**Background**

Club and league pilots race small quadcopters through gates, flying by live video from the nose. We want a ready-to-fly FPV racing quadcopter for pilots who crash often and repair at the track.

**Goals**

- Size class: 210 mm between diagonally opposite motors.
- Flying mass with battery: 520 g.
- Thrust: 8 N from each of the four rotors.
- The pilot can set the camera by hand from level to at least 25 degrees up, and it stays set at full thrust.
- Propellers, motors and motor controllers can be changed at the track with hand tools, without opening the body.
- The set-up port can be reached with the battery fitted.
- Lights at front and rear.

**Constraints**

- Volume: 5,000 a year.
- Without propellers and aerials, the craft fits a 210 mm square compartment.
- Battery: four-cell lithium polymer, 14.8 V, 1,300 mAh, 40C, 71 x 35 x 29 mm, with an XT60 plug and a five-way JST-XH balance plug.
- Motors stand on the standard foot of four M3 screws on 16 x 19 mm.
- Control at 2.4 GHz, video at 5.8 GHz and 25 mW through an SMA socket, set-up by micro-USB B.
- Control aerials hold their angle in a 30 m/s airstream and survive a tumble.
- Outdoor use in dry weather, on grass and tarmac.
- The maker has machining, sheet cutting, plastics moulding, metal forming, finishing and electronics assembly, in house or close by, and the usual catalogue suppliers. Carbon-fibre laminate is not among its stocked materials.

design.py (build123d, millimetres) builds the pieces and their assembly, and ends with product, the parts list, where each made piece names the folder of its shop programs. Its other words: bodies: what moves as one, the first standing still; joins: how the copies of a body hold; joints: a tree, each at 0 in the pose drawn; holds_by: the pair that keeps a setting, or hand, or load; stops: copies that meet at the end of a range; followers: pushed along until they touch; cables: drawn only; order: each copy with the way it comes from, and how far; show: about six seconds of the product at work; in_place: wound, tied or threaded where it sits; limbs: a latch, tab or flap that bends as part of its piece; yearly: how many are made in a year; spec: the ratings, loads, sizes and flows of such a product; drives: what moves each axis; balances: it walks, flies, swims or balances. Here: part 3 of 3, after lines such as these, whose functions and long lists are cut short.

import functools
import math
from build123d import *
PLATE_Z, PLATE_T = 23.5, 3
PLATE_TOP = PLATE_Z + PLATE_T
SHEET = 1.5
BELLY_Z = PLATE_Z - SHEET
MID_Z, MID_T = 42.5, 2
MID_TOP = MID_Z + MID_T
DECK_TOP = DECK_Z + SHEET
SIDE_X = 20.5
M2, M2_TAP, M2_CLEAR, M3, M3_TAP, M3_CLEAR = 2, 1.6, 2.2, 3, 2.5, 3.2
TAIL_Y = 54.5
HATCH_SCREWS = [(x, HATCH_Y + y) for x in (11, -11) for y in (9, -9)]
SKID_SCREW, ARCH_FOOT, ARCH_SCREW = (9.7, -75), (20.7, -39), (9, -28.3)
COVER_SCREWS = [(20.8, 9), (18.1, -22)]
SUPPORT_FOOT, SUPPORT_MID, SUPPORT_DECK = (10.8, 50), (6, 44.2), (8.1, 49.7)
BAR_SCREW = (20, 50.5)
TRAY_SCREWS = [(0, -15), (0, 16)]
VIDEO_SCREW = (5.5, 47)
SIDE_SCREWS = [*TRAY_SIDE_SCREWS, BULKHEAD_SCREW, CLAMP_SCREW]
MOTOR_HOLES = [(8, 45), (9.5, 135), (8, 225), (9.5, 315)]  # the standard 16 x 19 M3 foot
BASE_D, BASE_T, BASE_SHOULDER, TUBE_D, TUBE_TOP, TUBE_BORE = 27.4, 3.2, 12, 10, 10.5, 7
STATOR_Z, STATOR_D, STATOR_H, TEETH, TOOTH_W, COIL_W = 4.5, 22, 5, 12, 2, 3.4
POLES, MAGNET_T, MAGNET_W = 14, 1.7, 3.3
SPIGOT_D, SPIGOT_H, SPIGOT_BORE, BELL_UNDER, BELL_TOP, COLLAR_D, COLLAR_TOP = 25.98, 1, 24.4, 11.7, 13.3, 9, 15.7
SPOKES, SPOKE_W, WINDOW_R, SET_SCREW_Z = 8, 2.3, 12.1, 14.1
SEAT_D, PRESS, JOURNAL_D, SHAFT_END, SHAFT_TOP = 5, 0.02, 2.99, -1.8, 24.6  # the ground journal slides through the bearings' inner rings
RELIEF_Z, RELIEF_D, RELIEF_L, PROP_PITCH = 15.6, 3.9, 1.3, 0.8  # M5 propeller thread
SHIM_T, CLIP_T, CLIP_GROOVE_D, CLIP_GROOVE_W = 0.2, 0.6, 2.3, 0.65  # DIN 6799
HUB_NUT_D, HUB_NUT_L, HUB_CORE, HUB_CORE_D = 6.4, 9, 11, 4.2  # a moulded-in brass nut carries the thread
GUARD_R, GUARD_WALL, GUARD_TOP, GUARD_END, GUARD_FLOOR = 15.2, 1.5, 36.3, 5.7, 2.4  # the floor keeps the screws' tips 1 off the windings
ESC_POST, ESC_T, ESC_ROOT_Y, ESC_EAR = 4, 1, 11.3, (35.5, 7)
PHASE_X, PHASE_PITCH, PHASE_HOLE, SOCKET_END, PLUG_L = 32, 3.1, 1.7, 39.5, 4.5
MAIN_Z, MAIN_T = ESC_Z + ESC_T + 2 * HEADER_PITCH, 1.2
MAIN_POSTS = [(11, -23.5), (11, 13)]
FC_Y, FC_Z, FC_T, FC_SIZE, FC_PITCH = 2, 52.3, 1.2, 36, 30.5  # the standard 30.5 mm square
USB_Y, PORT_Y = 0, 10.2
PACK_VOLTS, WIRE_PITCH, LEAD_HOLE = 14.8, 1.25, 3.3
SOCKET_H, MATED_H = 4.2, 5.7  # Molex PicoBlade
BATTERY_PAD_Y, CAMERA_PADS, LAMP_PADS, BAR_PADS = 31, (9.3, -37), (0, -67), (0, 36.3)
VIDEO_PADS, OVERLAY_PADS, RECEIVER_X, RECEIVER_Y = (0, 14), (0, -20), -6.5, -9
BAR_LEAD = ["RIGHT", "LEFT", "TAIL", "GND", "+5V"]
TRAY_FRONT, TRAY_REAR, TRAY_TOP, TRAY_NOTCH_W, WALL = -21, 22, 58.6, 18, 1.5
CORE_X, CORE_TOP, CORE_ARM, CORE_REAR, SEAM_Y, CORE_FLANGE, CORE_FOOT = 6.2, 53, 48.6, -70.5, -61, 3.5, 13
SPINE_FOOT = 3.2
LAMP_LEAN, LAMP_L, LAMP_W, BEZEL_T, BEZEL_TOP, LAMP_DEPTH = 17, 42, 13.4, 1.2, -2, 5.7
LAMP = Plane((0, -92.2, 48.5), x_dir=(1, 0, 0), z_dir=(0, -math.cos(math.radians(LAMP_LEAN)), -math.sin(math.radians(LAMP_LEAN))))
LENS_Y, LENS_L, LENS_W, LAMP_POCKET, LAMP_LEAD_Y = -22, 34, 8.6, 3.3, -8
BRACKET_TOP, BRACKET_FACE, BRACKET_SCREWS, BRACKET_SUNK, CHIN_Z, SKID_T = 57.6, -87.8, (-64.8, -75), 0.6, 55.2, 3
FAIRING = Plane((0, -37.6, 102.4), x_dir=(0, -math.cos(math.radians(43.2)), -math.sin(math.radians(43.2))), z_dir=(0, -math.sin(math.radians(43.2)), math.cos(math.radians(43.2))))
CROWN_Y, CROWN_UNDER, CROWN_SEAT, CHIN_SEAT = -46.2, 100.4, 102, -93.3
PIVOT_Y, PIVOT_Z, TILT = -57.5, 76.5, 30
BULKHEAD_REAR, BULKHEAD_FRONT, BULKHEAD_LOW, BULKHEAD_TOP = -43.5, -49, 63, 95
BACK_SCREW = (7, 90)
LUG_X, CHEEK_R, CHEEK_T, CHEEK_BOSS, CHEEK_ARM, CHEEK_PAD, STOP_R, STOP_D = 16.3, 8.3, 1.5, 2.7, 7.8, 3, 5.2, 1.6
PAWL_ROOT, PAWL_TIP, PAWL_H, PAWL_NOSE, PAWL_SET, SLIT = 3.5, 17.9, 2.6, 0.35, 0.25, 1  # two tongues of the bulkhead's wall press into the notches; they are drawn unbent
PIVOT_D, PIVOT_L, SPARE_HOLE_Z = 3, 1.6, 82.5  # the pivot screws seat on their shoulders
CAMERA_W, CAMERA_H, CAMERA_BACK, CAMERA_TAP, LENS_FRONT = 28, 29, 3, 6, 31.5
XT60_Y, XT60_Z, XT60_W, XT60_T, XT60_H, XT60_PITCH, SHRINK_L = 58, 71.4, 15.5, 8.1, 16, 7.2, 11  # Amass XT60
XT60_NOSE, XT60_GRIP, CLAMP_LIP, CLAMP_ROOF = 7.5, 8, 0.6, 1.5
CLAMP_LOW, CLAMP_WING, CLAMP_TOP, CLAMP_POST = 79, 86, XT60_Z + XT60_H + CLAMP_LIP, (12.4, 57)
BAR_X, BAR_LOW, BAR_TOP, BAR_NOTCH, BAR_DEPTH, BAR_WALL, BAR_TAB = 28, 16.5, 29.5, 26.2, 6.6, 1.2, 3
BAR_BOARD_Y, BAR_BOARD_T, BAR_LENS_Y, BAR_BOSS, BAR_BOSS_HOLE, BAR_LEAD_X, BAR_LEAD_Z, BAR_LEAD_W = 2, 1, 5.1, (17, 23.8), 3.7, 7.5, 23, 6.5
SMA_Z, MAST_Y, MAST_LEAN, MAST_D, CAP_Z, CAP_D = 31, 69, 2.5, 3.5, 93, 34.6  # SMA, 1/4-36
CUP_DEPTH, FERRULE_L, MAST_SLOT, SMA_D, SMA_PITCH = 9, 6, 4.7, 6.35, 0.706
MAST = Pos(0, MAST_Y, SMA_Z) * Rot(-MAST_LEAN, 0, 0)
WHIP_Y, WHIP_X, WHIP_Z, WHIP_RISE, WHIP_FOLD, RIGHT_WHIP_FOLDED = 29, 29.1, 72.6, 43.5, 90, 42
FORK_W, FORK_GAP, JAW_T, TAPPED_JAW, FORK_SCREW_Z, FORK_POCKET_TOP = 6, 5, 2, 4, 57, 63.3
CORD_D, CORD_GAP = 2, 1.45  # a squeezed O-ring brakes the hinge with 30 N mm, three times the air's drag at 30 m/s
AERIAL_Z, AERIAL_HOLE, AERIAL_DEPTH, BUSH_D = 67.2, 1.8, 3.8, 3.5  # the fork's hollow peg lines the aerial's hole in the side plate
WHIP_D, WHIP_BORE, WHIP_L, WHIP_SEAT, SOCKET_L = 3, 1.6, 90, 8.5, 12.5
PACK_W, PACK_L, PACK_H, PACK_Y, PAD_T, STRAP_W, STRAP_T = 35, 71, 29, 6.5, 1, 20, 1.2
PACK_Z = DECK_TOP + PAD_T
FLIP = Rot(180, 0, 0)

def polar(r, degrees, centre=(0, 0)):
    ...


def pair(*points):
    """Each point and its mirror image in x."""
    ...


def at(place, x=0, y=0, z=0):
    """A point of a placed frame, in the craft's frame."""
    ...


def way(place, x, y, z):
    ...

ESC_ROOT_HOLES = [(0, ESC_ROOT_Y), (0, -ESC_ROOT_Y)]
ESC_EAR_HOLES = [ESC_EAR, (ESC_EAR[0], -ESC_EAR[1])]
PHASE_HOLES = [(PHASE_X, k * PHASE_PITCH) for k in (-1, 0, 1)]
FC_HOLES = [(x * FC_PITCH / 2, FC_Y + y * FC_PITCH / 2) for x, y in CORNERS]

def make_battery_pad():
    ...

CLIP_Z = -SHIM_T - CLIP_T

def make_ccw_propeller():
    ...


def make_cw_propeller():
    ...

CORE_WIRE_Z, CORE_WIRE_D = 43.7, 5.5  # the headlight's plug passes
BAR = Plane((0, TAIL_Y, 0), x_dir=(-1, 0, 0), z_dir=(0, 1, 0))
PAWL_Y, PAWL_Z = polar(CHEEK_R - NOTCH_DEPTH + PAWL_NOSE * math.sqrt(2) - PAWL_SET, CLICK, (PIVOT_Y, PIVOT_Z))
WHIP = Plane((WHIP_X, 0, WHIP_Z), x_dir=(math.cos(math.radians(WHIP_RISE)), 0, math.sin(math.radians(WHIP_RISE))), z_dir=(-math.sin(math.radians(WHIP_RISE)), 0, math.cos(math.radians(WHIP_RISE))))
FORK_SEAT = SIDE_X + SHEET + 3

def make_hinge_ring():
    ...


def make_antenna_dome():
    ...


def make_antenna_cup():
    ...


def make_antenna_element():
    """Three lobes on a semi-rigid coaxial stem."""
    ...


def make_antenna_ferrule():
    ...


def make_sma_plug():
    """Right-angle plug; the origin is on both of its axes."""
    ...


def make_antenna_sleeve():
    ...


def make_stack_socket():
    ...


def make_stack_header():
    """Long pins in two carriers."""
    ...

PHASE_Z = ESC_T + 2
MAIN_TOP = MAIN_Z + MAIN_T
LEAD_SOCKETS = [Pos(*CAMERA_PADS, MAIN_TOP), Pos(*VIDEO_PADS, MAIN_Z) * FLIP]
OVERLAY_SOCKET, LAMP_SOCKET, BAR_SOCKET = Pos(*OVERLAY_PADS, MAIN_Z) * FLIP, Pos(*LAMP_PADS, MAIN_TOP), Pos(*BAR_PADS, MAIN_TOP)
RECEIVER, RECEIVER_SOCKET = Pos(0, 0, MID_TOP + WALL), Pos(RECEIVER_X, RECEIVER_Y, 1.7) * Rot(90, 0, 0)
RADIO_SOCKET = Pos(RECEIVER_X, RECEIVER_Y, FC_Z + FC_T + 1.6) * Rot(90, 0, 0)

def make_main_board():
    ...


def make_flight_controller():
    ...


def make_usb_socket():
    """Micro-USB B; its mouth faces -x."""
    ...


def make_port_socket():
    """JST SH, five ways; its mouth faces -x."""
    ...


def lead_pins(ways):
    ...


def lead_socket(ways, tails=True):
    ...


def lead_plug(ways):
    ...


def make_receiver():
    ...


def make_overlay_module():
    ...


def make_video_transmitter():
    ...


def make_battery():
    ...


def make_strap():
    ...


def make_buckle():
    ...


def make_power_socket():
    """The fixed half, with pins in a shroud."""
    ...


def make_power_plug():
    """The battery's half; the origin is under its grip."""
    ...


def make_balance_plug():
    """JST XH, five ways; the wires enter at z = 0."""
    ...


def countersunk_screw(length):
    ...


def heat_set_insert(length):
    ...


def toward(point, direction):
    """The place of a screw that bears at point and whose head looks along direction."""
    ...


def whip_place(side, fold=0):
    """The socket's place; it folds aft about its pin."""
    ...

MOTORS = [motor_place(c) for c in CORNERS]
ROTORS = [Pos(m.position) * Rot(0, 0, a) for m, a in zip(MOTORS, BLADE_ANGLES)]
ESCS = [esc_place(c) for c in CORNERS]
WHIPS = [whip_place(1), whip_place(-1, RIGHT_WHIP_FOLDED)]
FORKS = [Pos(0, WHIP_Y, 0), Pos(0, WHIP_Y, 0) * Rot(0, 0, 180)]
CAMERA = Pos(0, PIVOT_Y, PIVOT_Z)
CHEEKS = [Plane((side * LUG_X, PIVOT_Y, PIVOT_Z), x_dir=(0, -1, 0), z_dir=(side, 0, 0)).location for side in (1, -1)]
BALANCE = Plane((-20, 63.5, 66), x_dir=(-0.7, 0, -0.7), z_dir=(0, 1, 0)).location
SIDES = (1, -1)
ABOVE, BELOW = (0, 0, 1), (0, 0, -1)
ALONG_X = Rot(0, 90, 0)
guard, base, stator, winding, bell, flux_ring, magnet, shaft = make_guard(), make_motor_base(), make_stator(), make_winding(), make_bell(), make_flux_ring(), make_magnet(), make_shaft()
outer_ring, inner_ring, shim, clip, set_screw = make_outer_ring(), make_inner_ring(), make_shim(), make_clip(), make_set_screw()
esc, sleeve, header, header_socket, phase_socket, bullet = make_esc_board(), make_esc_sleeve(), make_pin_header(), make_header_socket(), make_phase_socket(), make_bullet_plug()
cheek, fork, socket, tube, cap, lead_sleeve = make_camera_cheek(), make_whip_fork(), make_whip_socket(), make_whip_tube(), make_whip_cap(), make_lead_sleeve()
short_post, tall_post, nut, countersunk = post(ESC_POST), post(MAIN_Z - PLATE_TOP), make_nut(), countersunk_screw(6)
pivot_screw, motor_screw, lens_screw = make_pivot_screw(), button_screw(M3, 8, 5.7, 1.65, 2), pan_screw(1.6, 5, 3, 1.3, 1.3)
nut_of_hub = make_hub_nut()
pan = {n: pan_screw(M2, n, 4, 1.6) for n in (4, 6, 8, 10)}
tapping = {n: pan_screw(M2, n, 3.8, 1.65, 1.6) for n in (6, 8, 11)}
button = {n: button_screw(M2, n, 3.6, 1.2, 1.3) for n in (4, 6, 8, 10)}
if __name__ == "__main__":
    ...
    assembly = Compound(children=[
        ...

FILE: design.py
        *[r * Rot(0, 0, 360 / POLES * k) * magnet for r in ROTORS for k in range(0, POLES, 2)],  # North magnet
        *[r * Rot(0, 0, 360 / POLES * k) * magnet for r in ROTORS for k in range(1, POLES, 2)],  # South magnet
        *[r * shaft for r in ROTORS[0::2]],  # Left-hand shaft
        *[r * shaft for r in ROTORS[1::2]],  # Right-hand shaft
        *[r * Pos(0, 0, -SHIM_T) * shim for r in ROTORS],  # Shim
        *[r * Pos(0, 0, CLIP_Z) * clip for r in ROTORS],  # Clip
        *[r * Pos(COLLAR_D / 2, 0, SET_SCREW_Z) * ALONG_X * set_screw for r in ROTORS],  # Set screw
        *[r * Pos(0, 0, COLLAR_TOP) * make_cw_propeller() for r in ROTORS[0::2]],  # CW propeller
        *[r * Pos(0, 0, COLLAR_TOP) * make_ccw_propeller() for r in ROTORS[1::2]],  # CCW propeller
        *[r * Pos(0, 0, COLLAR_TOP) * nut_of_hub for r in ROTORS[0::2]],  # Left-hand hub nut
        *[r * Pos(0, 0, COLLAR_TOP) * nut_of_hub for r in ROTORS[1::2]],  # Right-hand hub nut
        *[m * Pos(*polar(*h), 0.05 - PLATE_T - GUARD_FLOOR) * FLIP * motor_screw for m in MOTORS for h in MOTOR_HOLES],  # Motor screw
        *[e * esc for e in ESCS],  # ESC board
        *[e * sleeve for e in ESCS],  # ESC sleeve
        *[e * header for e in ESCS],  # Pin header
        *[e * header_socket for e in ESCS],  # Header socket
        *[e * phase_socket for e in ESCS],  # Phase socket
        *[e * Pos(SOCKET_END, y, PHASE_Z) * ALONG_X * bullet for e in ESCS for _, y in PHASE_HOLES],  # Bullet plug
        *[e * Pos(*p, -ESC_POST) * short_post for e in ESCS for p in ESC_ROOT_HOLES],  # Brass post
        toward((0, BRACKET_FACE, CHIN_Z), (0, -1, 0)) * short_post,  # Brass post-9
        *[e * Pos(*p, -ESC_POST) * short_post for e in ESCS for p in ESC_EAR_HOLES],  # Black post
        *[Pos(*p, PLATE_TOP) * tall_post for p in pair(*MAIN_POSTS)],  # Tall post
        *[e * Pos(*p, ESC_T) * pan[4] for e in ESCS for p in ESC_ROOT_HOLES],  # Board screw
        *[Pos(*p, MAIN_TOP) * pan[4] for p in pair(*MAIN_POSTS)],  # Board screw
        *[Pos(*p, PLATE_TOP + 1.5) * pan[4] for p in pair(VIDEO_SCREW)],  # Board screw
        *[e * Pos(*p, ESC_T + 2) * pan[6] for e in ESCS for p in ESC_EAR_HOLES],  # Socket screw
        Pos(0, 0, MAIN_Z) * make_main_board(),  # Main board-1
        *[place * lead_socket(3) for place in LEAD_SOCKETS],  # Lead socket
        *[place * lead_plug(3) for place in (*LEAD_SOCKETS, RECEIVER * RECEIVER_SOCKET, RADIO_SOCKET)],  # Lead plug
        OVERLAY_SOCKET * lead_socket(5),  # Overlay socket-1
        OVERLAY_SOCKET * lead_plug(5),  # Overlay plug-1
        LAMP_SOCKET * lead_socket(2),  # Lamp socket-1
        LAMP_SOCKET * lead_plug(2),  # Lamp plug-1
        BAR_SOCKET * lead_socket(len(BAR_LEAD)),  # Bar socket-1
        BAR_SOCKET * lead_plug(len(BAR_LEAD)),  # Bar plug-1

        Location() * make_stack_socket(),  # Stack socket-1
        Location() * make_stack_header(),  # Stack header-1
        RADIO_SOCKET * lead_socket(3, tails=False),  # Radio socket-1
        Pos(0, 0, FC_Z) * make_flight_controller(),  # Flight controller-1
        Pos(-FC_SIZE / 2 - 1, USB_Y, FC_Z + FC_T) * make_usb_socket(),  # USB socket-1
        Pos(-FC_SIZE / 2, PORT_Y, FC_Z + FC_T) * make_port_socket(),  # Port socket-1
        RECEIVER * make_receiver(),  # Receiver-1
        Pos(0, 0, PLATE_TOP) * make_overlay_module(),  # Overlay module-1
        Pos(0, 0, PLATE_TOP) * make_video_transmitter(),  # Video transmitter-1
        Pos(0, MAST_Y, SMA_Z) * make_sma_plug(),  # SMA plug-1
        MAST * make_antenna_sleeve(),  # Antenna sleeve-1
        MAST * make_antenna_element(),  # Antenna element-1
        MAST * Pos(0, 0, CAP_Z - CUP_DEPTH - FERRULE_L) * make_antenna_ferrule(),  # Antenna ferrule-1
        MAST * Pos(0, 0, CAP_Z) * make_antenna_cup(),  # Antenna cup-1
        MAST * Pos(0, 0, CAP_Z) * make_antenna_dome(),  # Antenna dome-1
        *[place * fork for place in FORKS],  # Whip fork
        *[place * socket for place in WHIPS],  # Whip socket
        *[place * Pos(0, 0, (CORD_GAP - FORK_GAP) / 2) * make_hinge_ring() for place in WHIPS],  # Hinge ring
        *[place * Pos(WHIP_SEAT, 0, 0) * ALONG_X * tube for place in WHIPS],  # Whip tube
        *[place * Pos(WHIP_SEAT + WHIP_L, 0, 0) * ALONG_X * cap for place in WHIPS],  # Whip cap
        Pos(0, 0, DECK_TOP) * make_battery_pad(),  # Battery pad-1
        Pos(0, PACK_Y, PACK_Z) * make_battery(),  # Battery-1
        Location() * make_strap(),  # Strap-1
        Location() * make_buckle(),  # Buckle-1
        Pos(0, XT60_Y, XT60_Z) * make_power_socket(),  # Power socket-1
        Pos(0, XT60_Y, CLAMP_TOP) * make_power_plug(),  # Power plug-1
        *[Pos(-XT60_PITCH / 2, XT60_Y, z) * lead_sleeve for z in (XT60_Z - SHRINK_L, CLAMP_TOP + XT60_GRIP)],  # Red sleeve
        *[Pos(XT60_PITCH / 2, XT60_Y, z) * lead_sleeve for z in (XT60_Z - SHRINK_L, CLAMP_TOP + XT60_GRIP)],  # Black sleeve
        BALANCE * make_balance_plug(),  # Balance plug-1
        *[toward((*p, BELLY_Z), BELOW) * pan[4] for p in HATCH_SCREWS],  # Hatch screw
        *[toward((*p, BELLY_Z), BELOW) * pan[8] for p in pair(ARCH_FOOT)],  # Arch screw
        *[Pos(*p, MID_TOP + SPINE_FOOT) * pan[8] for p in pair(ARCH_SCREW)],  # Arch screw
        *[Pos(*p, BAR_TOP - 0.13) * pan[6] for p in pair(BAR_SCREW)],  # Bar screw
        *[BAR.location * Pos(*p, BAR_LENS_Y + BAR_WALL) * lens_screw for p in pair(BAR_BOSS)],  # Lens screw
        *[toward((*p, BELLY_Z), BELOW) * tapping[11] for p in pair(*COVER_SCREWS)],  # Cover screw
        *[toward((*p, BELLY_Z - SKID_T), BELOW) * pan[10] for p in pair(SKID_SCREW)],  # Skid screw
        *[place * WHIP.offset(-FORK_GAP / 2 - JAW_T).location * FLIP * tapping[11] for place in FORKS],  # Whip pin
        *[toward((*p, PLATE_Z), BELOW) * tapping[8] for p in pair(SUPPORT_FOOT)],  # Support screw
        *[Pos(0, y, BRACKET_TOP - BRACKET_SUNK) * countersunk_screw(8) for y in BRACKET_SCREWS],  # Bracket screw
        *[toward((*p, XT60_Z - SHEET), BELOW) * tapping[6] for p in pair(CLAMP_POST)],  # Plate screw
        *[toward((x, BULKHEAD_REAR + SHEET, z), (0, 1, 0)) * countersunk for x, z in pair(BACK_SCREW)],  # Back screw
        *[toward((*p, MID_Z), BELOW) * tapping[6] for p in TRAY_SCREWS],  # Plate screw
        *[Pos(*p, FC_Z + FC_T) * tapping[6] for p in FC_HOLES],  # Controller screw
        *[toward((s * (SIDE_X + SHEET), *p), (s, 0, 0)) * countersunk for s in SIDES for p in SIDE_SCREWS],  # Side screw
        *[Pos(*p, z) * countersunk for screw, z in ((SUPPORT_DECK, DECK_TOP), (SUPPORT_MID, MID_TOP)) for p in pair(screw)],  # Deck screw
        *[toward((s * FORK_SEAT, WHIP_Y, FORK_SCREW_Z), (s, 0, 0)) * button[8] for s in SIDES],  # Fork screw
        *[toward((s * SIDE_X, WHIP_Y, FORK_SCREW_Z), (-s, 0, 0)) * nut for s in SIDES],  # Fork nut
        *[place * heat_set_insert(4) for place in CHEEKS],  # Pivot insert
        *[place * Pos(0, 0, PIVOT_L) * pivot_screw for place in CHEEKS],  # Pivot screw
        *[place * Pos(CHEEK_ARM, 0, CHEEK_BOSS) * button[10] for place in CHEEKS],  # Camera screw
        Pos(0, CROWN_Y, CROWN_SEAT) * button[6],  # Crown screw-1
        toward((0, CHIN_SEAT, CHIN_Z), (0, -1, 0)) * button[4],  # Chin screw-1
    ])


# ================================================================ product
def copies(name, *numbers):
    return [f"{name}-{n}" for n in numbers]


def share(name, k, count):
    """The copies of a piece that belong to corner k, which has count of them."""
    return copies(name, *range(k * count + 1, (k + 1) * count + 1))


def put(names, source=ABOVE, travel=40, **more):
    return {"put": [names] if isinstance(names, str) else names, "from": list(source), "travel": travel, **more}


def group(name, first, *steps):
    return {"group": name, "steps": [{"put": [first]}, *steps]}


def made(folder, material, finish, **more):
    return {"folder": folder, "material": material, "finish": finish, **more}


def bought(name, finish, material, grams, **more):
    return {"bought": name, "finish": finish, "material": material, "grams": grams, **more}


def standard(name, finish="blackened steel"):
    return {"bought": name, "finish": finish}


def thread(male, d, pitch, start, end):
    return {"male": male, "d": d, "pitch": pitch, "from": list(start), "to": list(end)}


def button_head(length, pitch=0.4, kind="button head socket screw M2x"):
    return bought(f"{kind}{length}", "blackened steel", "steel", 0.2, threads=[thread(True, M2, pitch, (0, 0, 0), (0, 0, -length))])


def spacer(height, finish, material, grams):
    threads = [thread(True, M2, 0.4, (0, 0, 0), (0, 0, -PLATE_T)), thread(False, M2, 0.4, (0, 0, height), (0, 0, height - 3.6))]
    return bought(f"{material} hexagon spacer M2x{height:g}, male-female", finish, material, grams, threads=threads)


def lead(d, colour, *stations):
    """A cable; a station is (point, direction) on the frame or (body, point, direction)."""
    return {"d": d, "finish": f"{WIRE[colour]} plastic", "through": [[s[0] if len(s) == 3 else "frame", list(s[-2]), list(s[-1])] for s in stations]}


WIRE = {"red": "#e0302a", "black": "#1a1a1a", "blue": "#3a5fc8", "yellow": "#dcc830", "green": "#12916a", "grey": "#a8aab0"}
LAMINATE, NYLON, ALLOY, HARD_ALLOY = "phenolic laminate", "PA6-GF30", "aluminium 6061-T6", "aluminium 7075-T6"
CARBON, BLACK, WHITE, RED, GOLD, ORANGE = "#2b2b2e plastic", "black plastic", "white plastic", "#dc1f33 plastic", "#dfa040 anodised aluminium", "#e08a28 anodised aluminium"
ROTOR_NAMES = ["front left rotor", "front right rotor", "rear right rotor", "rear left rotor"]
SHAFTS = [f"{('Left', 'Right')[k % 2]}-hand shaft-{k // 2 + 1}" for k in range(4)]
PROPELLERS = [f"{('CW', 'CCW')[k % 2]} propeller-{k // 2 + 1}" for k in range(4)]
HUB_NUTS = [shaft_name.replace("shaft", "hub nut") for shaft_name in SHAFTS]
# The clockwise rotors have left-hand threads, so that running tightens them; both hands are listed alike
SHAFT_THREAD = [thread(True, SEAT_D, PROP_PITCH, (0, 0, RELIEF_Z + RELIEF_L), (0, 0, SHAFT_TOP))]
HUB_THREAD = [thread(False, SEAT_D, PROP_PITCH, (0, 0, 0), (0, 0, HUB_NUT_L))]
BEARING, STATOR = "ball bearing MR83ZZ 3x8x3", "wound stator of a 2205 brushless motor, 12 teeth, 2500 rpm/V, 14.8 V 20 A"
CAMERA_UNIT = "FPV camera 700 TVL, 120 degree M12 lens, 9 V 1 W"
SHRINK = "heat-shrink sleeve"
MAGNETS = [[share(f"{pole} magnet", k, POLES // 2) for pole in ("North", "South")] for k in range(4)]
MAIN_PLUGS = [("Lead", 1), ("Lead", 2), ("Overlay", 1), ("Lamp", 1), ("Bar", 1)]


def motor_steps(k):
    """Once its glue has set, the rotor is balanced in two planes to G6.3, with putty between the magnets."""
    n, rotor = k + 1, ROTORS[k]
    bearings = [[f"Bearing outer ring-{2 * k + j}", f"Bearing inner ring-{2 * k + j}"] for j in (1, 2)]
    return group(f"motor {n}", f"Motor base-{n}", put(bearings[0], BELOW, 10), put(bearings[1], ABOVE, 10), put([f"Stator-{n}", f"Winding-{n}"], ABOVE, 15),
                 group(f"rotor {n}", f"Bell-{n}", put(SHAFTS[k], BELOW), put(f"Set screw-{n}", way(rotor, 1, 0, 0), 15), put(f"Flux ring-{n}", BELOW, 20), *(put(poles, BELOW, 20) for poles in MAGNETS[k])),
                 put(f"@rotor {n}"), put(f"Shim-{n}", BELOW, 5), put(f"Clip-{n}", way(rotor, -1, 0, 0), 20))


def esc_steps(k):
    n, outward = k + 1, way(ESCS[k], 1, 0, 0)
    return group(f"speed controller {n}", f"ESC board-{n}", put(f"Pin header-{n}", ABOVE, 10), put(f"ESC sleeve-{n}", outward), put(f"Phase socket-{n}", ABOVE, 10))


def phase_leads(k):
    """20 AWG."""
    esc, motor, d = ESCS[k], MOTORS[k], 1.8
    return [lead(d, colour, (at(esc, SOCKET_END + PLUG_L, n * PHASE_PITCH, PHASE_Z), way(esc, 1, 0, 0)), (at(motor, -BASE_D / 2 - 1, n * d, 1.1), way(motor, 1, 0, 0)),
                 (at(motor, -8.7, n * d, STATOR_Z - 0.9), way(motor, 0, 0, 1))) for colour, n in (("blue", -1), ("black", 0), ("red", 1))]


def aerial_lead(k):
    """Through side plate and fork, round the front of the hinge and up the tube, in which it slides as the whip folds. Its bared tip is the aerial."""
    side, whip, upright, body = SIDES[k], WHIPS[k], whip_place(SIDES[k]), ("left whip", "right whip")[k]
    return lead(1.1, "grey", ((4 * side, RECEIVER_Y + 21, 49), AFT), ((6 * side, 23, 50), (0.4 * side, 1, 0.3)), ((15 * side, 30.5, 53), (side, 0.5, 0.6)), ((17.8 * side, 31.8, 59), (0, -0.3, 1)),
                ((17.7 * side, 29.8, 63.7), (0.2 * side, -0.4, 1.1)), ((21.8 * side, WHIP_Y + 0.3, AERIAL_Z + 0.1), (side, 0, 0)), (at(upright, -6.3, -0.5, -side), way(upright, 1, -0.9, -0.7 * side)),
                (at(upright, -4.7, -3.3, -1.7 * side), way(upright, 0.4, -1, 0.1 * side)), (at(upright, -1.5, -6.3, -1.1 * side), way(upright, 1, -0.3, 0.2 * side)),
                (body, at(whip, 2.6, -6.1, -0.4 * side), way(whip, 1, 0.4, 0.1 * side)), (body, at(whip, 5.6, -2.9, 0), way(whip, 0.25, 1, 0)),
                (body, at(whip, WHIP_SEAT + 1.1, 0.2, 0), way(whip, 1, 0, 0)), (body, at(whip, WHIP_SEAT + WHIP_L - 7, 0, 0), way(whip, 1, 0, 0)))


def plug_end(place, ways, k):
    """The station where wire k leaves a mated plug."""
    return at(place, *lead_pins(ways)[k], MATED_H), way(place, 0, 0, 1)


PACK_REAR, PLUG_TOP = PACK_Y + PACK_L / 2, CLAMP_TOP + XT60_GRIP + SHRINK_L
FORWARD, AFT = (0, -1, 0), (0, 1, 0)
LEFT, RIGHT = (1, 0, 0), (-1, 0, 0)
LAMP_OUT = tuple(LAMP.z_dir)

product = {
    "name": "210 mm FPV racing quadcopter",
    "yearly": 5000,
    "balances": True,
    "pieces": {
        **{name: made(name.lower().replace(" ", "_"), LAMINATE, CARBON) for name in ("Belly plate", "Hatch", "Middle plate", "Back plate", "Plug retainer")},
        **{name: made(name.lower().replace(" ", "_"), HARD_ALLOY, "#2b2b2e anodised aluminium") for name in ("Bottom plate", "Left side plate", "Right side plate", "Battery deck")},
        **{name: made(name.lower().replace(" ", "_"), NYLON, BLACK) for name in ("Spine", "Nose core", "Tail support", "Tail clamp", "Bulkhead", "Camera cheek", "Whip fork", "Whip socket")},
        **{name: made(name.lower().replace(" ", "_"), "ABS", BLACK) for name in ("Controller tray", "Bar housing", "Antenna cup", "Antenna dome")},
        **{name: made(name.lower().replace(" ", "_"), "ABS", "#9a8f26 plastic") for name in ("Left side cover", "Right side cover")},
        **{name: made(name.lower().replace(" ", "_"), ALLOY, GOLD) for name in ("Arch", "Nose bracket", "Skid")},
        **{name: made(name.lower().replace(" ", "_"), "FR4", BLACK) for name in ("Main board", "ESC board", "Flight controller", "Bar board")},
        "Lamp board": made("lamp_board", "FR4", WHITE),
        "Guard": made("guard", "PA6", BLACK),
        "Fairing": made("fairing", "ABS", WHITE),
        "Lamp bezel": made("lamp_bezel", "ABS", WHITE),
        "Lamp lens": made("lamp_lens", "PC", "clear"),
        "Bar lens": made("bar_lens", "PC", "clear"),
        "Whip tube": made("whip_tube", "PA6", BLACK, flexible=True),
        "Battery pad": made("battery_pad", "foam", "black rubber"),
        "Motor base": made("motor_base", ALLOY, ORANGE),
        "Bell": made("bell", HARD_ALLOY, ORANGE),
        "Flux ring": made("flux_ring", "mild steel S235", "blackened steel"),
        "Left-hand shaft": made("left_hand_shaft", "stainless steel 420", "stainless steel", threads=SHAFT_THREAD),
        "Right-hand shaft": made("right_hand_shaft", "stainless steel 420", "stainless steel", threads=SHAFT_THREAD),
        "CW propeller": made("cw_propeller", NYLON, RED),
        "CCW propeller": made("ccw_propeller", NYLON, RED),
        **{f"{hand}-hand hub nut": bought(f"knurled mould-in insert M5 x 9, {hand.lower()} hand", "brass", "brass", 1.1, threads=HUB_THREAD) for hand in ("Left", "Right")},
        "Stator": bought(STATOR, "steel", "electrical steel", 6.9),
        "Winding": bought(STATOR, "copper", "copper", 3.1),
        **{f"{pole} magnet": bought(f"arc magnet N52, {MAGNET_W} x {STATOR_H} x {MAGNET_T}, {pole.lower()} pole inward", "chrome", "neodymium", 0.21) for pole in ("North", "South")},
        "Bearing outer ring": bought(BEARING, "steel", "bearing steel", 0.45),
        "Bearing inner ring": bought(BEARING, "steel", "bearing steel", 0.2),
        "Shim": bought("shim washer 3 x 4.4 x 0.2", "brass", "brass", 0.013),
        "Camera": bought(CAMERA_UNIT, BLACK, "ABS", 11.5, threads=[thread(False, M2, 0.4, (s * (LUG_X - CHEEK_PAD), -CHEEK_ARM, 0), (s * (CAMERA_W / 2 - CAMERA_TAP), -CHEEK_ARM, 0)) for s in SIDES]),
        "Camera glass": bought(CAMERA_UNIT, "clear", "glass", 0.06),
        "Camera plug": bought(CAMERA_UNIT, WHITE, "PA6", 0.2),
        "Receiver": bought("2.4 GHz receiver module, 7 channels, two aerials, 5 V 0.2 W", BLACK, "FR4", 3),
        "Overlay module": bought("video overlay (OSD) module, 5 V 0.4 W", BLACK, "FR4", 2),
        "Video transmitter": bought("5.8 GHz video transmitter, 40 channels, 25 mW, SMA socket, 9 V 1 W", "steel", "FR4", 8,
                                    threads=[thread(True, SMA_D, SMA_PITCH, (0, MAST_Y - 13, SMA_Z - PLATE_TOP), (0, MAST_Y - 7.2, SMA_Z - PLATE_TOP))]),
        "SMA plug": bought("SMA right-angle plug for RG402", "brass", "brass", 3.2, threads=[thread(False, SMA_D, SMA_PITCH, (0, -11.5, 0), (0, -7, 0))]),
        "Antenna element": bought("5.8 GHz three-lobe antenna element on RG402 coaxial stem", BLACK, "copper", 4.5),
        "Antenna ferrule": bought("crimp ferrule for RG402, 4.3 x 6", "brass", "brass", 0.25),
        "Antenna sleeve": bought(f"{SHRINK} 6.4 x 19", "black rubber", "rubber", 0.3),
        "Whip cap": bought("barbed aerial tube end cap 3 mm", "black rubber", "rubber", 0.03),
        "ESC sleeve": bought(f"{SHRINK} 19 x 24", "black rubber", "rubber", 0.5),
        "Red sleeve": bought(f"{SHRINK} 4.8 x 11, red", "#d8284a rubber", "rubber", 0.1),
        "Black sleeve": bought(f"{SHRINK} 4.8 x 11, black", "black rubber", "rubber", 0.1),
        "Pin header": bought("right-angle pin header 2 x 9, 2 mm, 3 A a pin", BLACK, "brass", 0.55),
        "Header socket": bought("right-angle socket strip 2 x 9, 2 mm, 3 A a pin", BLACK, "brass", 0.7),
        "Stack header": bought("stacking pin header 2 x 6, 2 mm, 11 high, 3 A a pin", BLACK, "brass", 0.5),
        "Stack socket": bought("socket strip 2 x 6, 2 mm, 3 A a pin", BLACK, "brass", 0.4),
        "Radio socket": bought("PicoBlade side-entry socket, 3 ways, 1.25 mm, 1 A", WHITE, "PA6", 0.06),
        "Phase socket": bought("three-way 2 mm bullet socket block, 25 A", BLACK, "brass", 1),
        "Bullet plug": bought("sleeved 2 mm bullet plug, 25 A", BLACK, "brass", 0.2),
        **{f"{name} {half}": bought(f"PicoBlade {half}, {ways} ways, 1.25 mm, 1 A", WHITE, "PA6", 0.02 * ways) for name, ways in (("Lamp", 2), ("Lead", 3), ("Overlay", 5), ("Bar", len(BAR_LEAD))) for half in ("socket", "plug")},
        "USB socket": bought("micro-USB B socket", "steel", "steel", 0.3),
        "Port socket": bought("JST SH socket, five ways", WHITE, "PA6", 0.1),
        "Power socket": bought("XT60 male connector, 60 A", "#e8a850 plastic", "PA6", 3.4),
        "Power plug": bought("XT60 female connector, 60 A", "#edb548 plastic", "PA6", 3.4),
        "Balance plug": bought("JST XH plug, five ways", WHITE, "PA6", 0.5),
        "Battery": bought("lithium polymer battery 4S 14.8 V 1300 mAh 40C", BLACK, "lithium polymer", 143),
        "Strap": bought("hook-and-loop battery strap 20 x 200", "black fabric", "fabric", 3),
        "Buckle": bought("strap loop 20 mm", "#45464c plastic", "acetal (POM)", 0.3),
        "Brass post": spacer(ESC_POST, "brass", "brass", 0.3),
        "Black post": spacer(ESC_POST, "#1c1c1c anodised aluminium", "aluminium", 0.1),
        "Tall post": spacer(MAIN_Z - PLATE_TOP, "brass", "brass", 0.65),
        # Machine screws, spacers and set screws go in with medium thread locker.
        "Clip": standard("DIN6799 2.3"),
        "Set screw": standard("ISO4026 M2x2"),
        "Motor screw": standard("ISO7380 M3x8"),
        "Board screw": standard("ISO7045 M2x4", "zinc steel"),
        "Hatch screw": standard("ISO7045 M2x4"),
        "Socket screw": standard("ISO7045 M2x6"),
        "Bar screw": standard("ISO7045 M2x6"),
        "Arch screw": standard("ISO7045 M2x8"),
        "Skid screw": standard("ISO7045 M2x10"),
        "Lens screw": standard("TAPPING 1.6x5"),
        "Cover screw": standard("TAPPING 2x11"),
        "Whip pin": standard("TAPPING 2x11", "zinc steel"),
        "Support screw": standard("TAPPING 2x8"),
        **{name: standard("TAPPING 2x6") for name in ("Plate screw", "Controller screw")},
        **{name: bought(f"countersunk thread-forming screw for plastics 2x{length}, cross recess", "blackened steel", "steel", 0.15, threads=[thread(True, M2, -0.8, (0, 0, -1), (0, 0, -length))])
           for name, length in (("Side screw", 6), ("Deck screw", 6), ("Back screw", 6), ("Bracket screw", 8))},
        "Crown screw": button_head(6, -0.8, "button head thread-forming screw for plastics 2x"),
        "Chin screw": button_head(4),
        "Pivot screw": bought("button head shoulder screw M2x4, shoulder 3 x 1.6", "blackened steel", "steel", 0.25, threads=[thread(True, M2, 0.4, (0, 0, -PIVOT_L), (0, 0, -PIVOT_L - 4))]),
        "Camera screw": button_head(10),
        "Fork screw": button_head(8),
        "Fork nut": standard("ISO10511 M2"),
        "Pivot insert": standard("INSERT M2x4", "brass"),
        "Core insert": standard("INSERT M2x3", "brass"),
        "Hinge ring": standard("ORING 2x2", "black rubber"),
    },
    "bodies": {
        "frame": ["Bottom plate-1"],
        **{name: [*copies("Bell", k + 1), *copies("Flux ring", k + 1), *MAGNETS[k][0], *MAGNETS[k][1], SHAFTS[k], PROPELLERS[k], HUB_NUTS[k], *share("Bearing inner ring", k, 2), f"Shim-{k + 1}", f"Clip-{k + 1}", f"Set screw-{k + 1}"]
           for k, name in enumerate(ROTOR_NAMES)},
        "camera": ["Camera-1", "Camera glass-1", "Camera plug-1", *copies("Camera cheek", 1, 2), *copies("Camera screw", 1, 2)],
        **{name: [f"Whip {piece}-{n}" for piece in ("socket", "tube", "cap")] for n, name in ((1, "left whip"), (2, "right whip"))},
    },
    "joins": [
        *(join for k, n in enumerate((1, 2, 3, 4)) for join in (
            [f"Stator-{n}", f"Motor base-{n}", "glue"], [f"Flux ring-{n}", f"Bell-{n}", "glue"], [SHAFTS[k], f"Bell-{n}", "press"], [PROPELLERS[k], HUB_NUTS[k], "overmould"],
            *([c, f"Motor base-{n}", "press"] for c in share("Bearing outer ring", k, 2)),
            *([c, f"Flux ring-{n}", "glue"] for poles in MAGNETS[k] for c in poles),
            [f"Pin header-{n}", f"ESC board-{n}", "solder"], [f"Phase socket-{n}", f"ESC board-{n}", "solder"], [f"Header socket-{n}", "Main board-1", "solder"])),
        *([f"{name} insert-{n}", host, "press"] for name, host in (("Core", "Nose core-1"), ("Pivot", "Bulkhead-1")) for n in (1, 2)),  # they are set in hot
        *(join for n in (1, 2) for join in ([f"Whip tube-{n}", f"Whip socket-{n}", "glue"], [f"Whip cap-{n}", f"Whip tube-{n}", "press"])),
        *([f"{name} socket-{n}", "Main board-1", "solder"] for name, n in MAIN_PLUGS), ["Stack socket-1", "Main board-1", "solder"],
        *([f"{name}-1", "Flight controller-1", "solder"] for name in ("USB socket", "Port socket", "Radio socket", "Stack header")),
        # Plugs are held by their sprung contacts and come out by hand
        *([c, f"Phase socket-{k + 1}", "press"] for k in range(4) for c in share("Bullet plug", k, 3)), *([f"{name} plug-{n}", f"{name} socket-{n}", "press"] for name, n in MAIN_PLUGS),
        ["Lead plug-3", "Receiver-1", "press"], ["Lead plug-4", "Radio socket-1", "press"], ["Power plug-1", "Power socket-1", "press"],
        # Sleeves are shrunk on with heat
        *([f"ESC sleeve-{n}", f"ESC board-{n}", "crimp"] for n in (1, 2, 3, 4)), ["Antenna sleeve-1", "Antenna element-1", "crimp"],
        *([f"{colour} sleeve-{n}", plug, "crimp"] for colour in ("Red", "Black") for n, plug in ((1, "Power socket-1"), (2, "Power plug-1"))),
        # These stick on double-sided tape, and peel off
        ["Receiver-1", "Controller tray-1", "glue"], ["Overlay module-1", "Bottom plate-1", "glue"], ["Battery pad-1", "Battery deck-1", "glue"],
        ["Camera glass-1", "Camera-1", "glue"],  # the lens comes mounted in the camera
        ["Lamp bezel-1", "Nose bracket-1", "glue"], ["Antenna cup-1", "Antenna element-1", "glue"], ["Antenna dome-1", "Antenna cup-1", "glue"],
        ["Antenna element-1", "SMA plug-1", "solder"], ["Antenna element-1", "Tail clamp-1", "snap"], ["Antenna ferrule-1", "Antenna element-1", "crimp"], ["Strap-1", "Buckle-1", "sew"],
        ["Strap-1", "Battery-1", "tie"], ["Strap-1", "Battery deck-1", "tie"],  # the strap is drawn through its loop and closed by hook and loop
    ],
    "joints": [
        *({"name": name, "type": "hinge", "on": "frame", "moves": name, "at": at(MOTORS[k], z=TUBE_TOP / 2), "axis": [0, 0, 1 if k % 2 else -1]} for k, name in enumerate(ROTOR_NAMES)),
        {"name": "camera tilt", "type": "hinge", "on": "frame", "moves": "camera", "at": [0, PIVOT_Y, PIVOT_Z], "axis": [-1, 0, 0], "range": [0, TILT], "holds_by": ["Camera cheek-1", "Bulkhead-1"]},
        *({"name": f"{name} fold", "type": "hinge", "on": "frame", "moves": name, "at": at(WHIPS[k]), "axis": way(WHIPS[k], 0, 0, 1), "range": [-folded, WHIP_FOLD - folded],
           "holds_by": [f"Hinge ring-{k + 1}", f"Whip socket-{k + 1}"]} for k, (name, folded) in enumerate((("left whip", 0), ("right whip", RIGHT_WHIP_FOLDED)))),
    ],
    "limbs": [{"name": f"{name} pawl", "of": "Bulkhead-1", "at": [side * PAWL_ROOT, BULKHEAD_FRONT + WALL / 2, PAWL_Z], "axis": [0, 0, side], "range": [0, 3],
               "box": [[min(side * PAWL_ROOT, side * (PAWL_TIP + 0.3)), BULKHEAD_FRONT - 1.3, PAWL_Z - PAWL_H / 2 - 0.3], [max(side * PAWL_ROOT, side * (PAWL_TIP + 0.3)), BULKHEAD_FRONT + WALL + 0.3, PAWL_Z + PAWL_H / 2 + 0.3]]}
              for name, side in zip(("left", "right"), SIDES)],
    "followers": [{"joint": f"{name} pawl", "between": ["Bulkhead-1", f"Camera cheek-{n}"], "toward": -1} for n, name in ((1, "left"), (2, "right"))],
    "stops": [
        *({"joint": "camera tilt", "at": end, "between": ["Camera cheek-1", "Bulkhead-1"]} for end in (0, TILT)),
        *({"joint": f"{name} fold", "at": end - folded, "between": [f"Whip socket-{n}", f"Whip fork-{n}"]} for n, name, folded in ((1, "left whip", 0), (2, "right whip", RIGHT_WHIP_FOLDED)) for end in (0, WHIP_FOLD)),
    ],
    # 3.8 mN m an ampere: 13 A rated, 20 A peak; 27,000 rpm under load
    "drives": [{"joint": name, "by": [f"Stator-{k + 1}", f"Flux ring-{k + 1}"], "rated": 0.05, "peak": 0.076, "speed": 162000, "brake": False} for k, name in enumerate(ROTOR_NAMES)],
    # Rails. VBAT: the pack, 14.8 V, 52 A continuous and 80 A in bursts, through the XT60 and 14 AWG leads to the main board, which is laid out for 80 A.
    #        Its fuses, 100 A in all, open only on a short. Pulling the XT60 is the stop; diodes keep the USB port's 5 V off this rail.
    #        The buzzer warns of a low pack. There is no cut-off, which would drop the craft.
    #        9 V 0.5 A and 5 V 1 A: regulators on the main board. 3.3 V 0.15 A: regulators on the flight controller and the speed controllers.
    # Motors: each from its speed controller by three phase leads. Its shunt limits it to 20 A, and after 5 s to 13 A, a quarter of the pack's rating.
    #        The controllers take VBAT on eight pins of their headers, 2.5 A each at most, and their pulse on another. No brakes or encoders.
    # Camera (9 V, video) and headlight (9 V): their leads to the main board's nose. Tail bar (5 V; tail, left and right signals): its lead to the main board's tail.
    # Video transmitter (9 V, video) and overlay module (5 V, video): leads to the main board's underside.
    # Flight controller with gyro (5 V, four pulses, buzzer, lights): stacking header to the main board. Receiver: plugged lead to the flight controller, coaxial leads up the whips.
    "cables": [
        *(cable for k in range(4) for cable in phase_leads(k)),
        lead(3.4, "red", ((-XT60_PITCH / 2, XT60_Y, PLUG_TOP - 7), ABOVE), ((-XT60_PITCH / 2, XT60_Y, PLUG_TOP - 1), ABOVE), ((-13, 55, 116), (-1, -0.3, 0)), ((-22.5, 50.5, 103), (0, -0.1, -1)), ((-13, 48, 88), (0.7, -0.3, -0.7)), ((-8, PACK_REAR, 83), (0.4, -1, -0.4))),
        lead(3.4, "black", ((XT60_PITCH / 2, XT60_Y, PLUG_TOP - 7), ABOVE), ((XT60_PITCH / 2, XT60_Y, PLUG_TOP - 1), ABOVE), ((-6, 52, 115.5), (-1, -0.5, 0)), ((-17, 47.5, 103), (0, 0, -1)), ((-7, 47.5, 89.5), (0.9, -0.2, -0.5)), ((1, PACK_REAR, 85), (0.6, -1, -0.3))),
        *(lead(3.4, colour, ((x, XT60_Y, XT60_Z - 4), BELOW), ((x, XT60_Y, XT60_Z - SHRINK_L), BELOW), ((x, 45, 49.6), FORWARD), ((x, 42, 49.6), FORWARD), ((x, BATTERY_PAD_Y, MAIN_TOP), BELOW))
          for colour, x in (("red", -XT60_PITCH / 2), ("black", XT60_PITCH / 2))),
        *(lead(1.4, colour, ((-14, PACK_REAR, 73 - 1.6 * k), AFT), ((-17 - 0.3 * k, 53, 68 - 1.7 * k), (-0.4, 1, -0.3)), (at(BALANCE, 2.5 * (k - 2), 0, 0), AFT)) for k, colour in enumerate(("red", "blue", "yellow", "green", "black"))),
        *(lead(0.9, colour, ("camera", at(CAMERA, -10.5 + 1.2 * k, 0.2, -10.8), AFT), ((-7 + k, -51.5 - k, 61.5), (1, 0, -0.7)), ((4, -51 - k, 59.4), (1, 0.1, -0.1)),
               ((CAMERA_PADS[0] + WIRE_PITCH * (k - 1), -45, 54), (0, 1, -0.7)), ((CAMERA_PADS[0] + WIRE_PITCH * (k - 1), CAMERA_PADS[1], MAIN_TOP + MATED_H), BELOW)) for k, colour in enumerate(("red", "black", "yellow"))),
        *(lead(0.9, colour, plug_end(LAMP_SOCKET, 2, k), ((x, -66.6, 47), FORWARD), ((x, CORE_REAR - 1, CORE_WIRE_Z + 1), (0, -1, -0.3)), (at(LAMP.location, x, LAMP_LEAD_Y, -BEZEL_T - LAMP_POCKET), LAMP_OUT))
          for k, (colour, (x, _)) in enumerate(zip(("red", "black"), lead_pins(2)))),
        *(lead(0.9, "black", plug_end(BAR_SOCKET, len(BAR_LEAD), k), ((x, 39.5, 45.8), AFT), ((0.8 * x + 1, 47.5, 45.3), (0.4, 1, -0.4)), ((0.8 * x + BAR_LEAD_X - 1.4, 54, 37), (0.2, 0.7, -1)), ((x + BAR_LEAD_X, TAIL_Y + 4, 28), BELOW),
               ((x + BAR_LEAD_X, TAIL_Y + BAR_BOARD_Y + BAR_BOARD_T, BAR_LEAD_Z), (0, -0.4, -1))) for k, (x, _) in enumerate(lead_pins(len(BAR_LEAD)))),
        *(lead(0.9, colour, ((WIRE_PITCH * (k - 1), 22, PLATE_TOP + 1), FORWARD), ((WIRE_PITCH * (k - 1), VIDEO_PADS[1], MAIN_Z - MATED_H), ABOVE)) for k, colour in enumerate(("yellow", "black", "red"))),
        *(lead(0.9, colour, ((WIRE_PITCH * (k - 2), -28, PLATE_TOP + 1), AFT), ((WIRE_PITCH * (k - 2), OVERLAY_PADS[1], MAIN_Z - MATED_H), ABOVE)) for k, colour in enumerate(("yellow", "green", "black", "red", "blue"))),
        *(lead(0.9, colour, plug_end(RECEIVER * RECEIVER_SOCKET, 3, k), ((RECEIVER_X + x, -18.3, FC_Z - 0.9), ABOVE), (plug_end(RADIO_SOCKET, 3, k)[0], AFT))
          for k, (colour, (x, _)) in enumerate(zip(("red", "black", "grey"), lead_pins(3)))),
        aerial_lead(0), aerial_lead(1),
    ],
    "order": [
        {"put": ["Bottom plate-1"]},
        *(step for k in range(4) for step in (motor_steps(k), put(f"@motor {k + 1}"), put(f"Guard-{k + 1}", BELOW), put(share("Motor screw", k, 4), BELOW))),
        put([*copies("Brass post", *range(1, 9)), *copies("Black post", *range(1, 9)), *copies("Tall post", 1, 2, 3, 4)]),
        put(["Video transmitter-1", "Overlay module-1"]), put(copies("Board screw", 13, 14)),
        # The XT60's leads are soldered to the loose main board. It hangs on them, passes the middle plate's window and lies in the tail support's slot until the cage takes it.
        group("power board", "Main board-1", put([*copies("Header socket", 1, 2, 3, 4), "Lead socket-2", "Overlay socket-1"], BELOW, 10), put(["Lead socket-1", "Bar socket-1", "Lamp socket-1", "Stack socket-1"], ABOVE, 10),
              put(["Lead plug-2", "Overlay plug-1"], BELOW, 10)),
        put("@power board"), put(copies("Board screw", 9, 10, 11, 12)),
        put("Belly plate-1", BELOW), put("Arch-1"), put(copies("Arch screw", 1, 2), BELOW),
        put(["Left side cover-1", "Right side cover-1"]), put(copies("Cover screw", 1, 2, 3, 4), BELOW),
        put("Tail support-1"), put(copies("Support screw", 1, 2), BELOW),
        group("upper bay", "Middle plate-1", put("Controller tray-1"), put(copies("Plate screw", 3, 4), BELOW, 15), put("Receiver-1")),
        put("@upper bay"), put(copies("Deck screw", 3, 4)), put("Bar plug-1"), put("Lead plug-3", path=[[0, -3, 0], [0, 0, 20]]),
        group("controller", "Flight controller-1", put(["USB socket-1", "Port socket-1", "Radio socket-1"], ABOVE, 10), put("Stack header-1", BELOW, 10)),
        put("@controller"), put(copies("Controller screw", 1, 2, 3, 4)), put("Lead plug-4", path=[[0, -3, 0], [0, 0, 20]]),
        # The speed controllers plug in from outside the closed bay.
        *(step for k in range(4) for step in (esc_steps(k), put(f"@speed controller {k + 1}", path=[way(ESCS[k], 4.2, 0, 0), [0, 0, 2], way(ESCS[k], 3, 0, 0), [0, 0, 30]]),
                                              put([*share("Board screw", k, 2), *share("Socket screw", k, 2)]),
                                              *(put(plug, path=[way(ESCS[k], 4.7, 0, 0), [0, 0, 30]]) for plug in share("Bullet plug", k, 3)))),
        group("nose", "Nose core-1", put(copies("Core insert", 1, 2), BELOW, 10)), put("@nose"), put("Skid-1", BELOW), put(copies("Skid screw", 1, 2), BELOW), put("Spine-1"), put(copies("Arch screw", 3, 4)),

        group("headlight", "Nose bracket-1", put("Lamp board-1", LAMP_OUT, 10), put("Lamp lens-1", LAMP_OUT, 10), put("Lamp bezel-1", LAMP_OUT, 10), put("Brass post-9", FORWARD, 10)),
        put("@headlight", FORWARD), put(copies("Bracket screw", 1, 2)), put("Lamp plug-1", path=[[0, 0, 3], [30, 0, 0]]),
        group("cage", "Left side plate-1", put("Whip fork-1", LEFT), put("Fork screw-1", LEFT), put("Fork nut-1", RIGHT), put("Battery deck-1", RIGHT), put("Battery pad-1"),
              group("camera mount", "Bulkhead-1", put("Pivot insert-1", LEFT, 10), put("Pivot insert-2", RIGHT, 10), put("Back plate-1", AFT, 10), put(copies("Back screw", 1, 2), AFT, 15)),
              put("@camera mount", RIGHT), put("Tail clamp-1", RIGHT),
              group("right side", "Right side plate-1", put("Whip fork-2", RIGHT), put("Fork screw-2", RIGHT), put("Fork nut-2", LEFT)), put("@right side", RIGHT),
              put(copies("Side screw", 4, 5), LEFT), put(copies("Side screw", 9, 10), RIGHT)),
        group("power inlet", "Power socket-1", put(["Red sleeve-1", "Black sleeve-1"], BELOW, 15)), put("@power inlet"),
        put("@cage", ABOVE, 60), put(copies("Side screw", 1, 2, 3), LEFT), put(copies("Side screw", 6, 7, 8), RIGHT), put(copies("Deck screw", 1, 2)),
        put("Plug retainer-1", AFT), put(copies("Plate screw", 1, 2), BELOW, 15),
        *(put(f"{name}-{n}", side, 15) for n, side in ((1, LEFT), (2, RIGHT)) for name in ("Camera cheek", "Pivot screw")),
        put(["Camera-1", "Camera glass-1", "Camera plug-1"], FORWARD), put("Camera screw-1", LEFT, 15), put("Camera screw-2", RIGHT, 15), put("Lead plug-1", path=[[0, 0, 4], [30, 0, 0]]),
        put("Fairing-1", tuple(FAIRING.z_dir), 50), put("Crown screw-1"), put("Chin screw-1", FORWARD),
        *(step for k, n in enumerate((1, 2)) for step in (
            group(f"whip {n}", f"Whip socket-{n}", put(f"Whip tube-{n}", way(WHIPS[k], 1, 0, 0), 10), put(f"Whip cap-{n}", way(WHIPS[k], 1, 0, 0), 10)),
            put(f"@whip {n}", way(WHIPS[k], 1, 0, 0), 15), put(f"Hinge ring-{n}", FORWARD, 10), put(f"Whip pin-{n}", way(FORKS[k] * WHIP.location, 0, 0, -1), 15))),
        group("tail bar", "Bar housing-1", put("Bar board-1", AFT, 15), put("Bar lens-1", AFT, 15), put(copies("Lens screw", 1, 2), AFT, 15)),
        put("@tail bar", AFT), put(copies("Bar screw", 1, 2), ABOVE, 10),
        group("antenna", "Antenna element-1", *(put(name, way(MAST, 0, 0, -1), 100) for name in ("Antenna cup-1", "Antenna ferrule-1", "Antenna sleeve-1", "SMA plug-1")), put("Antenna dome-1", way(MAST, 0, 0, 1), 15)),
        put("@antenna", AFT, turn={"at": [0, MAST_Y, SMA_Z], "axis": AFT, "angle": 20}),
        put("Hatch-1", BELOW), put(copies("Hatch screw", 1, 2, 3, 4), BELOW),
        *(step for k in range(4) for step in (group(f"propeller {k + 1}", HUB_NUTS[k], put(PROPELLERS[k])), put(f"@propeller {k + 1}", path=[[0, 0, 12], way(MOTORS[k], 70, 0, 0)]))),
        # The strap comes with its loop sewn on, and the pack with its plugs on their leads
        put("Battery-1"), {"put": ["Strap-1"], "in_place": "wound"}, put("Buckle-1", RIGHT), put("Balance plug-1", AFT),
        group("battery plug", "Power plug-1", put(["Red sleeve-2", "Black sleeve-2"], ABOVE, 10)), put("@battery plug", ABOVE, 10),
    ],
    "show": [
        {"move": {"camera tilt": TILT, "right whip fold": -RIGHT_WHIP_FOLDED}, "seconds": 1.5},
        {"light": True, "seconds": 0.5},
        {"move": {name: 2160 for name in ROTOR_NAMES}, "seconds": 3, "steady": True},
        {"move": {"camera tilt": 0, "left whip fold": 60, "right whip fold": 60 - RIGHT_WHIP_FOLDED}, "seconds": 1.2},
    ],
    "spec": {"grams": 520, "volts": PACK_VOLTS, "loads": [{"on": f"Motor base-{n}", "newtons": 8, "way": [0, 0, 1]} for n in (1, 2, 3, 4)]},
}
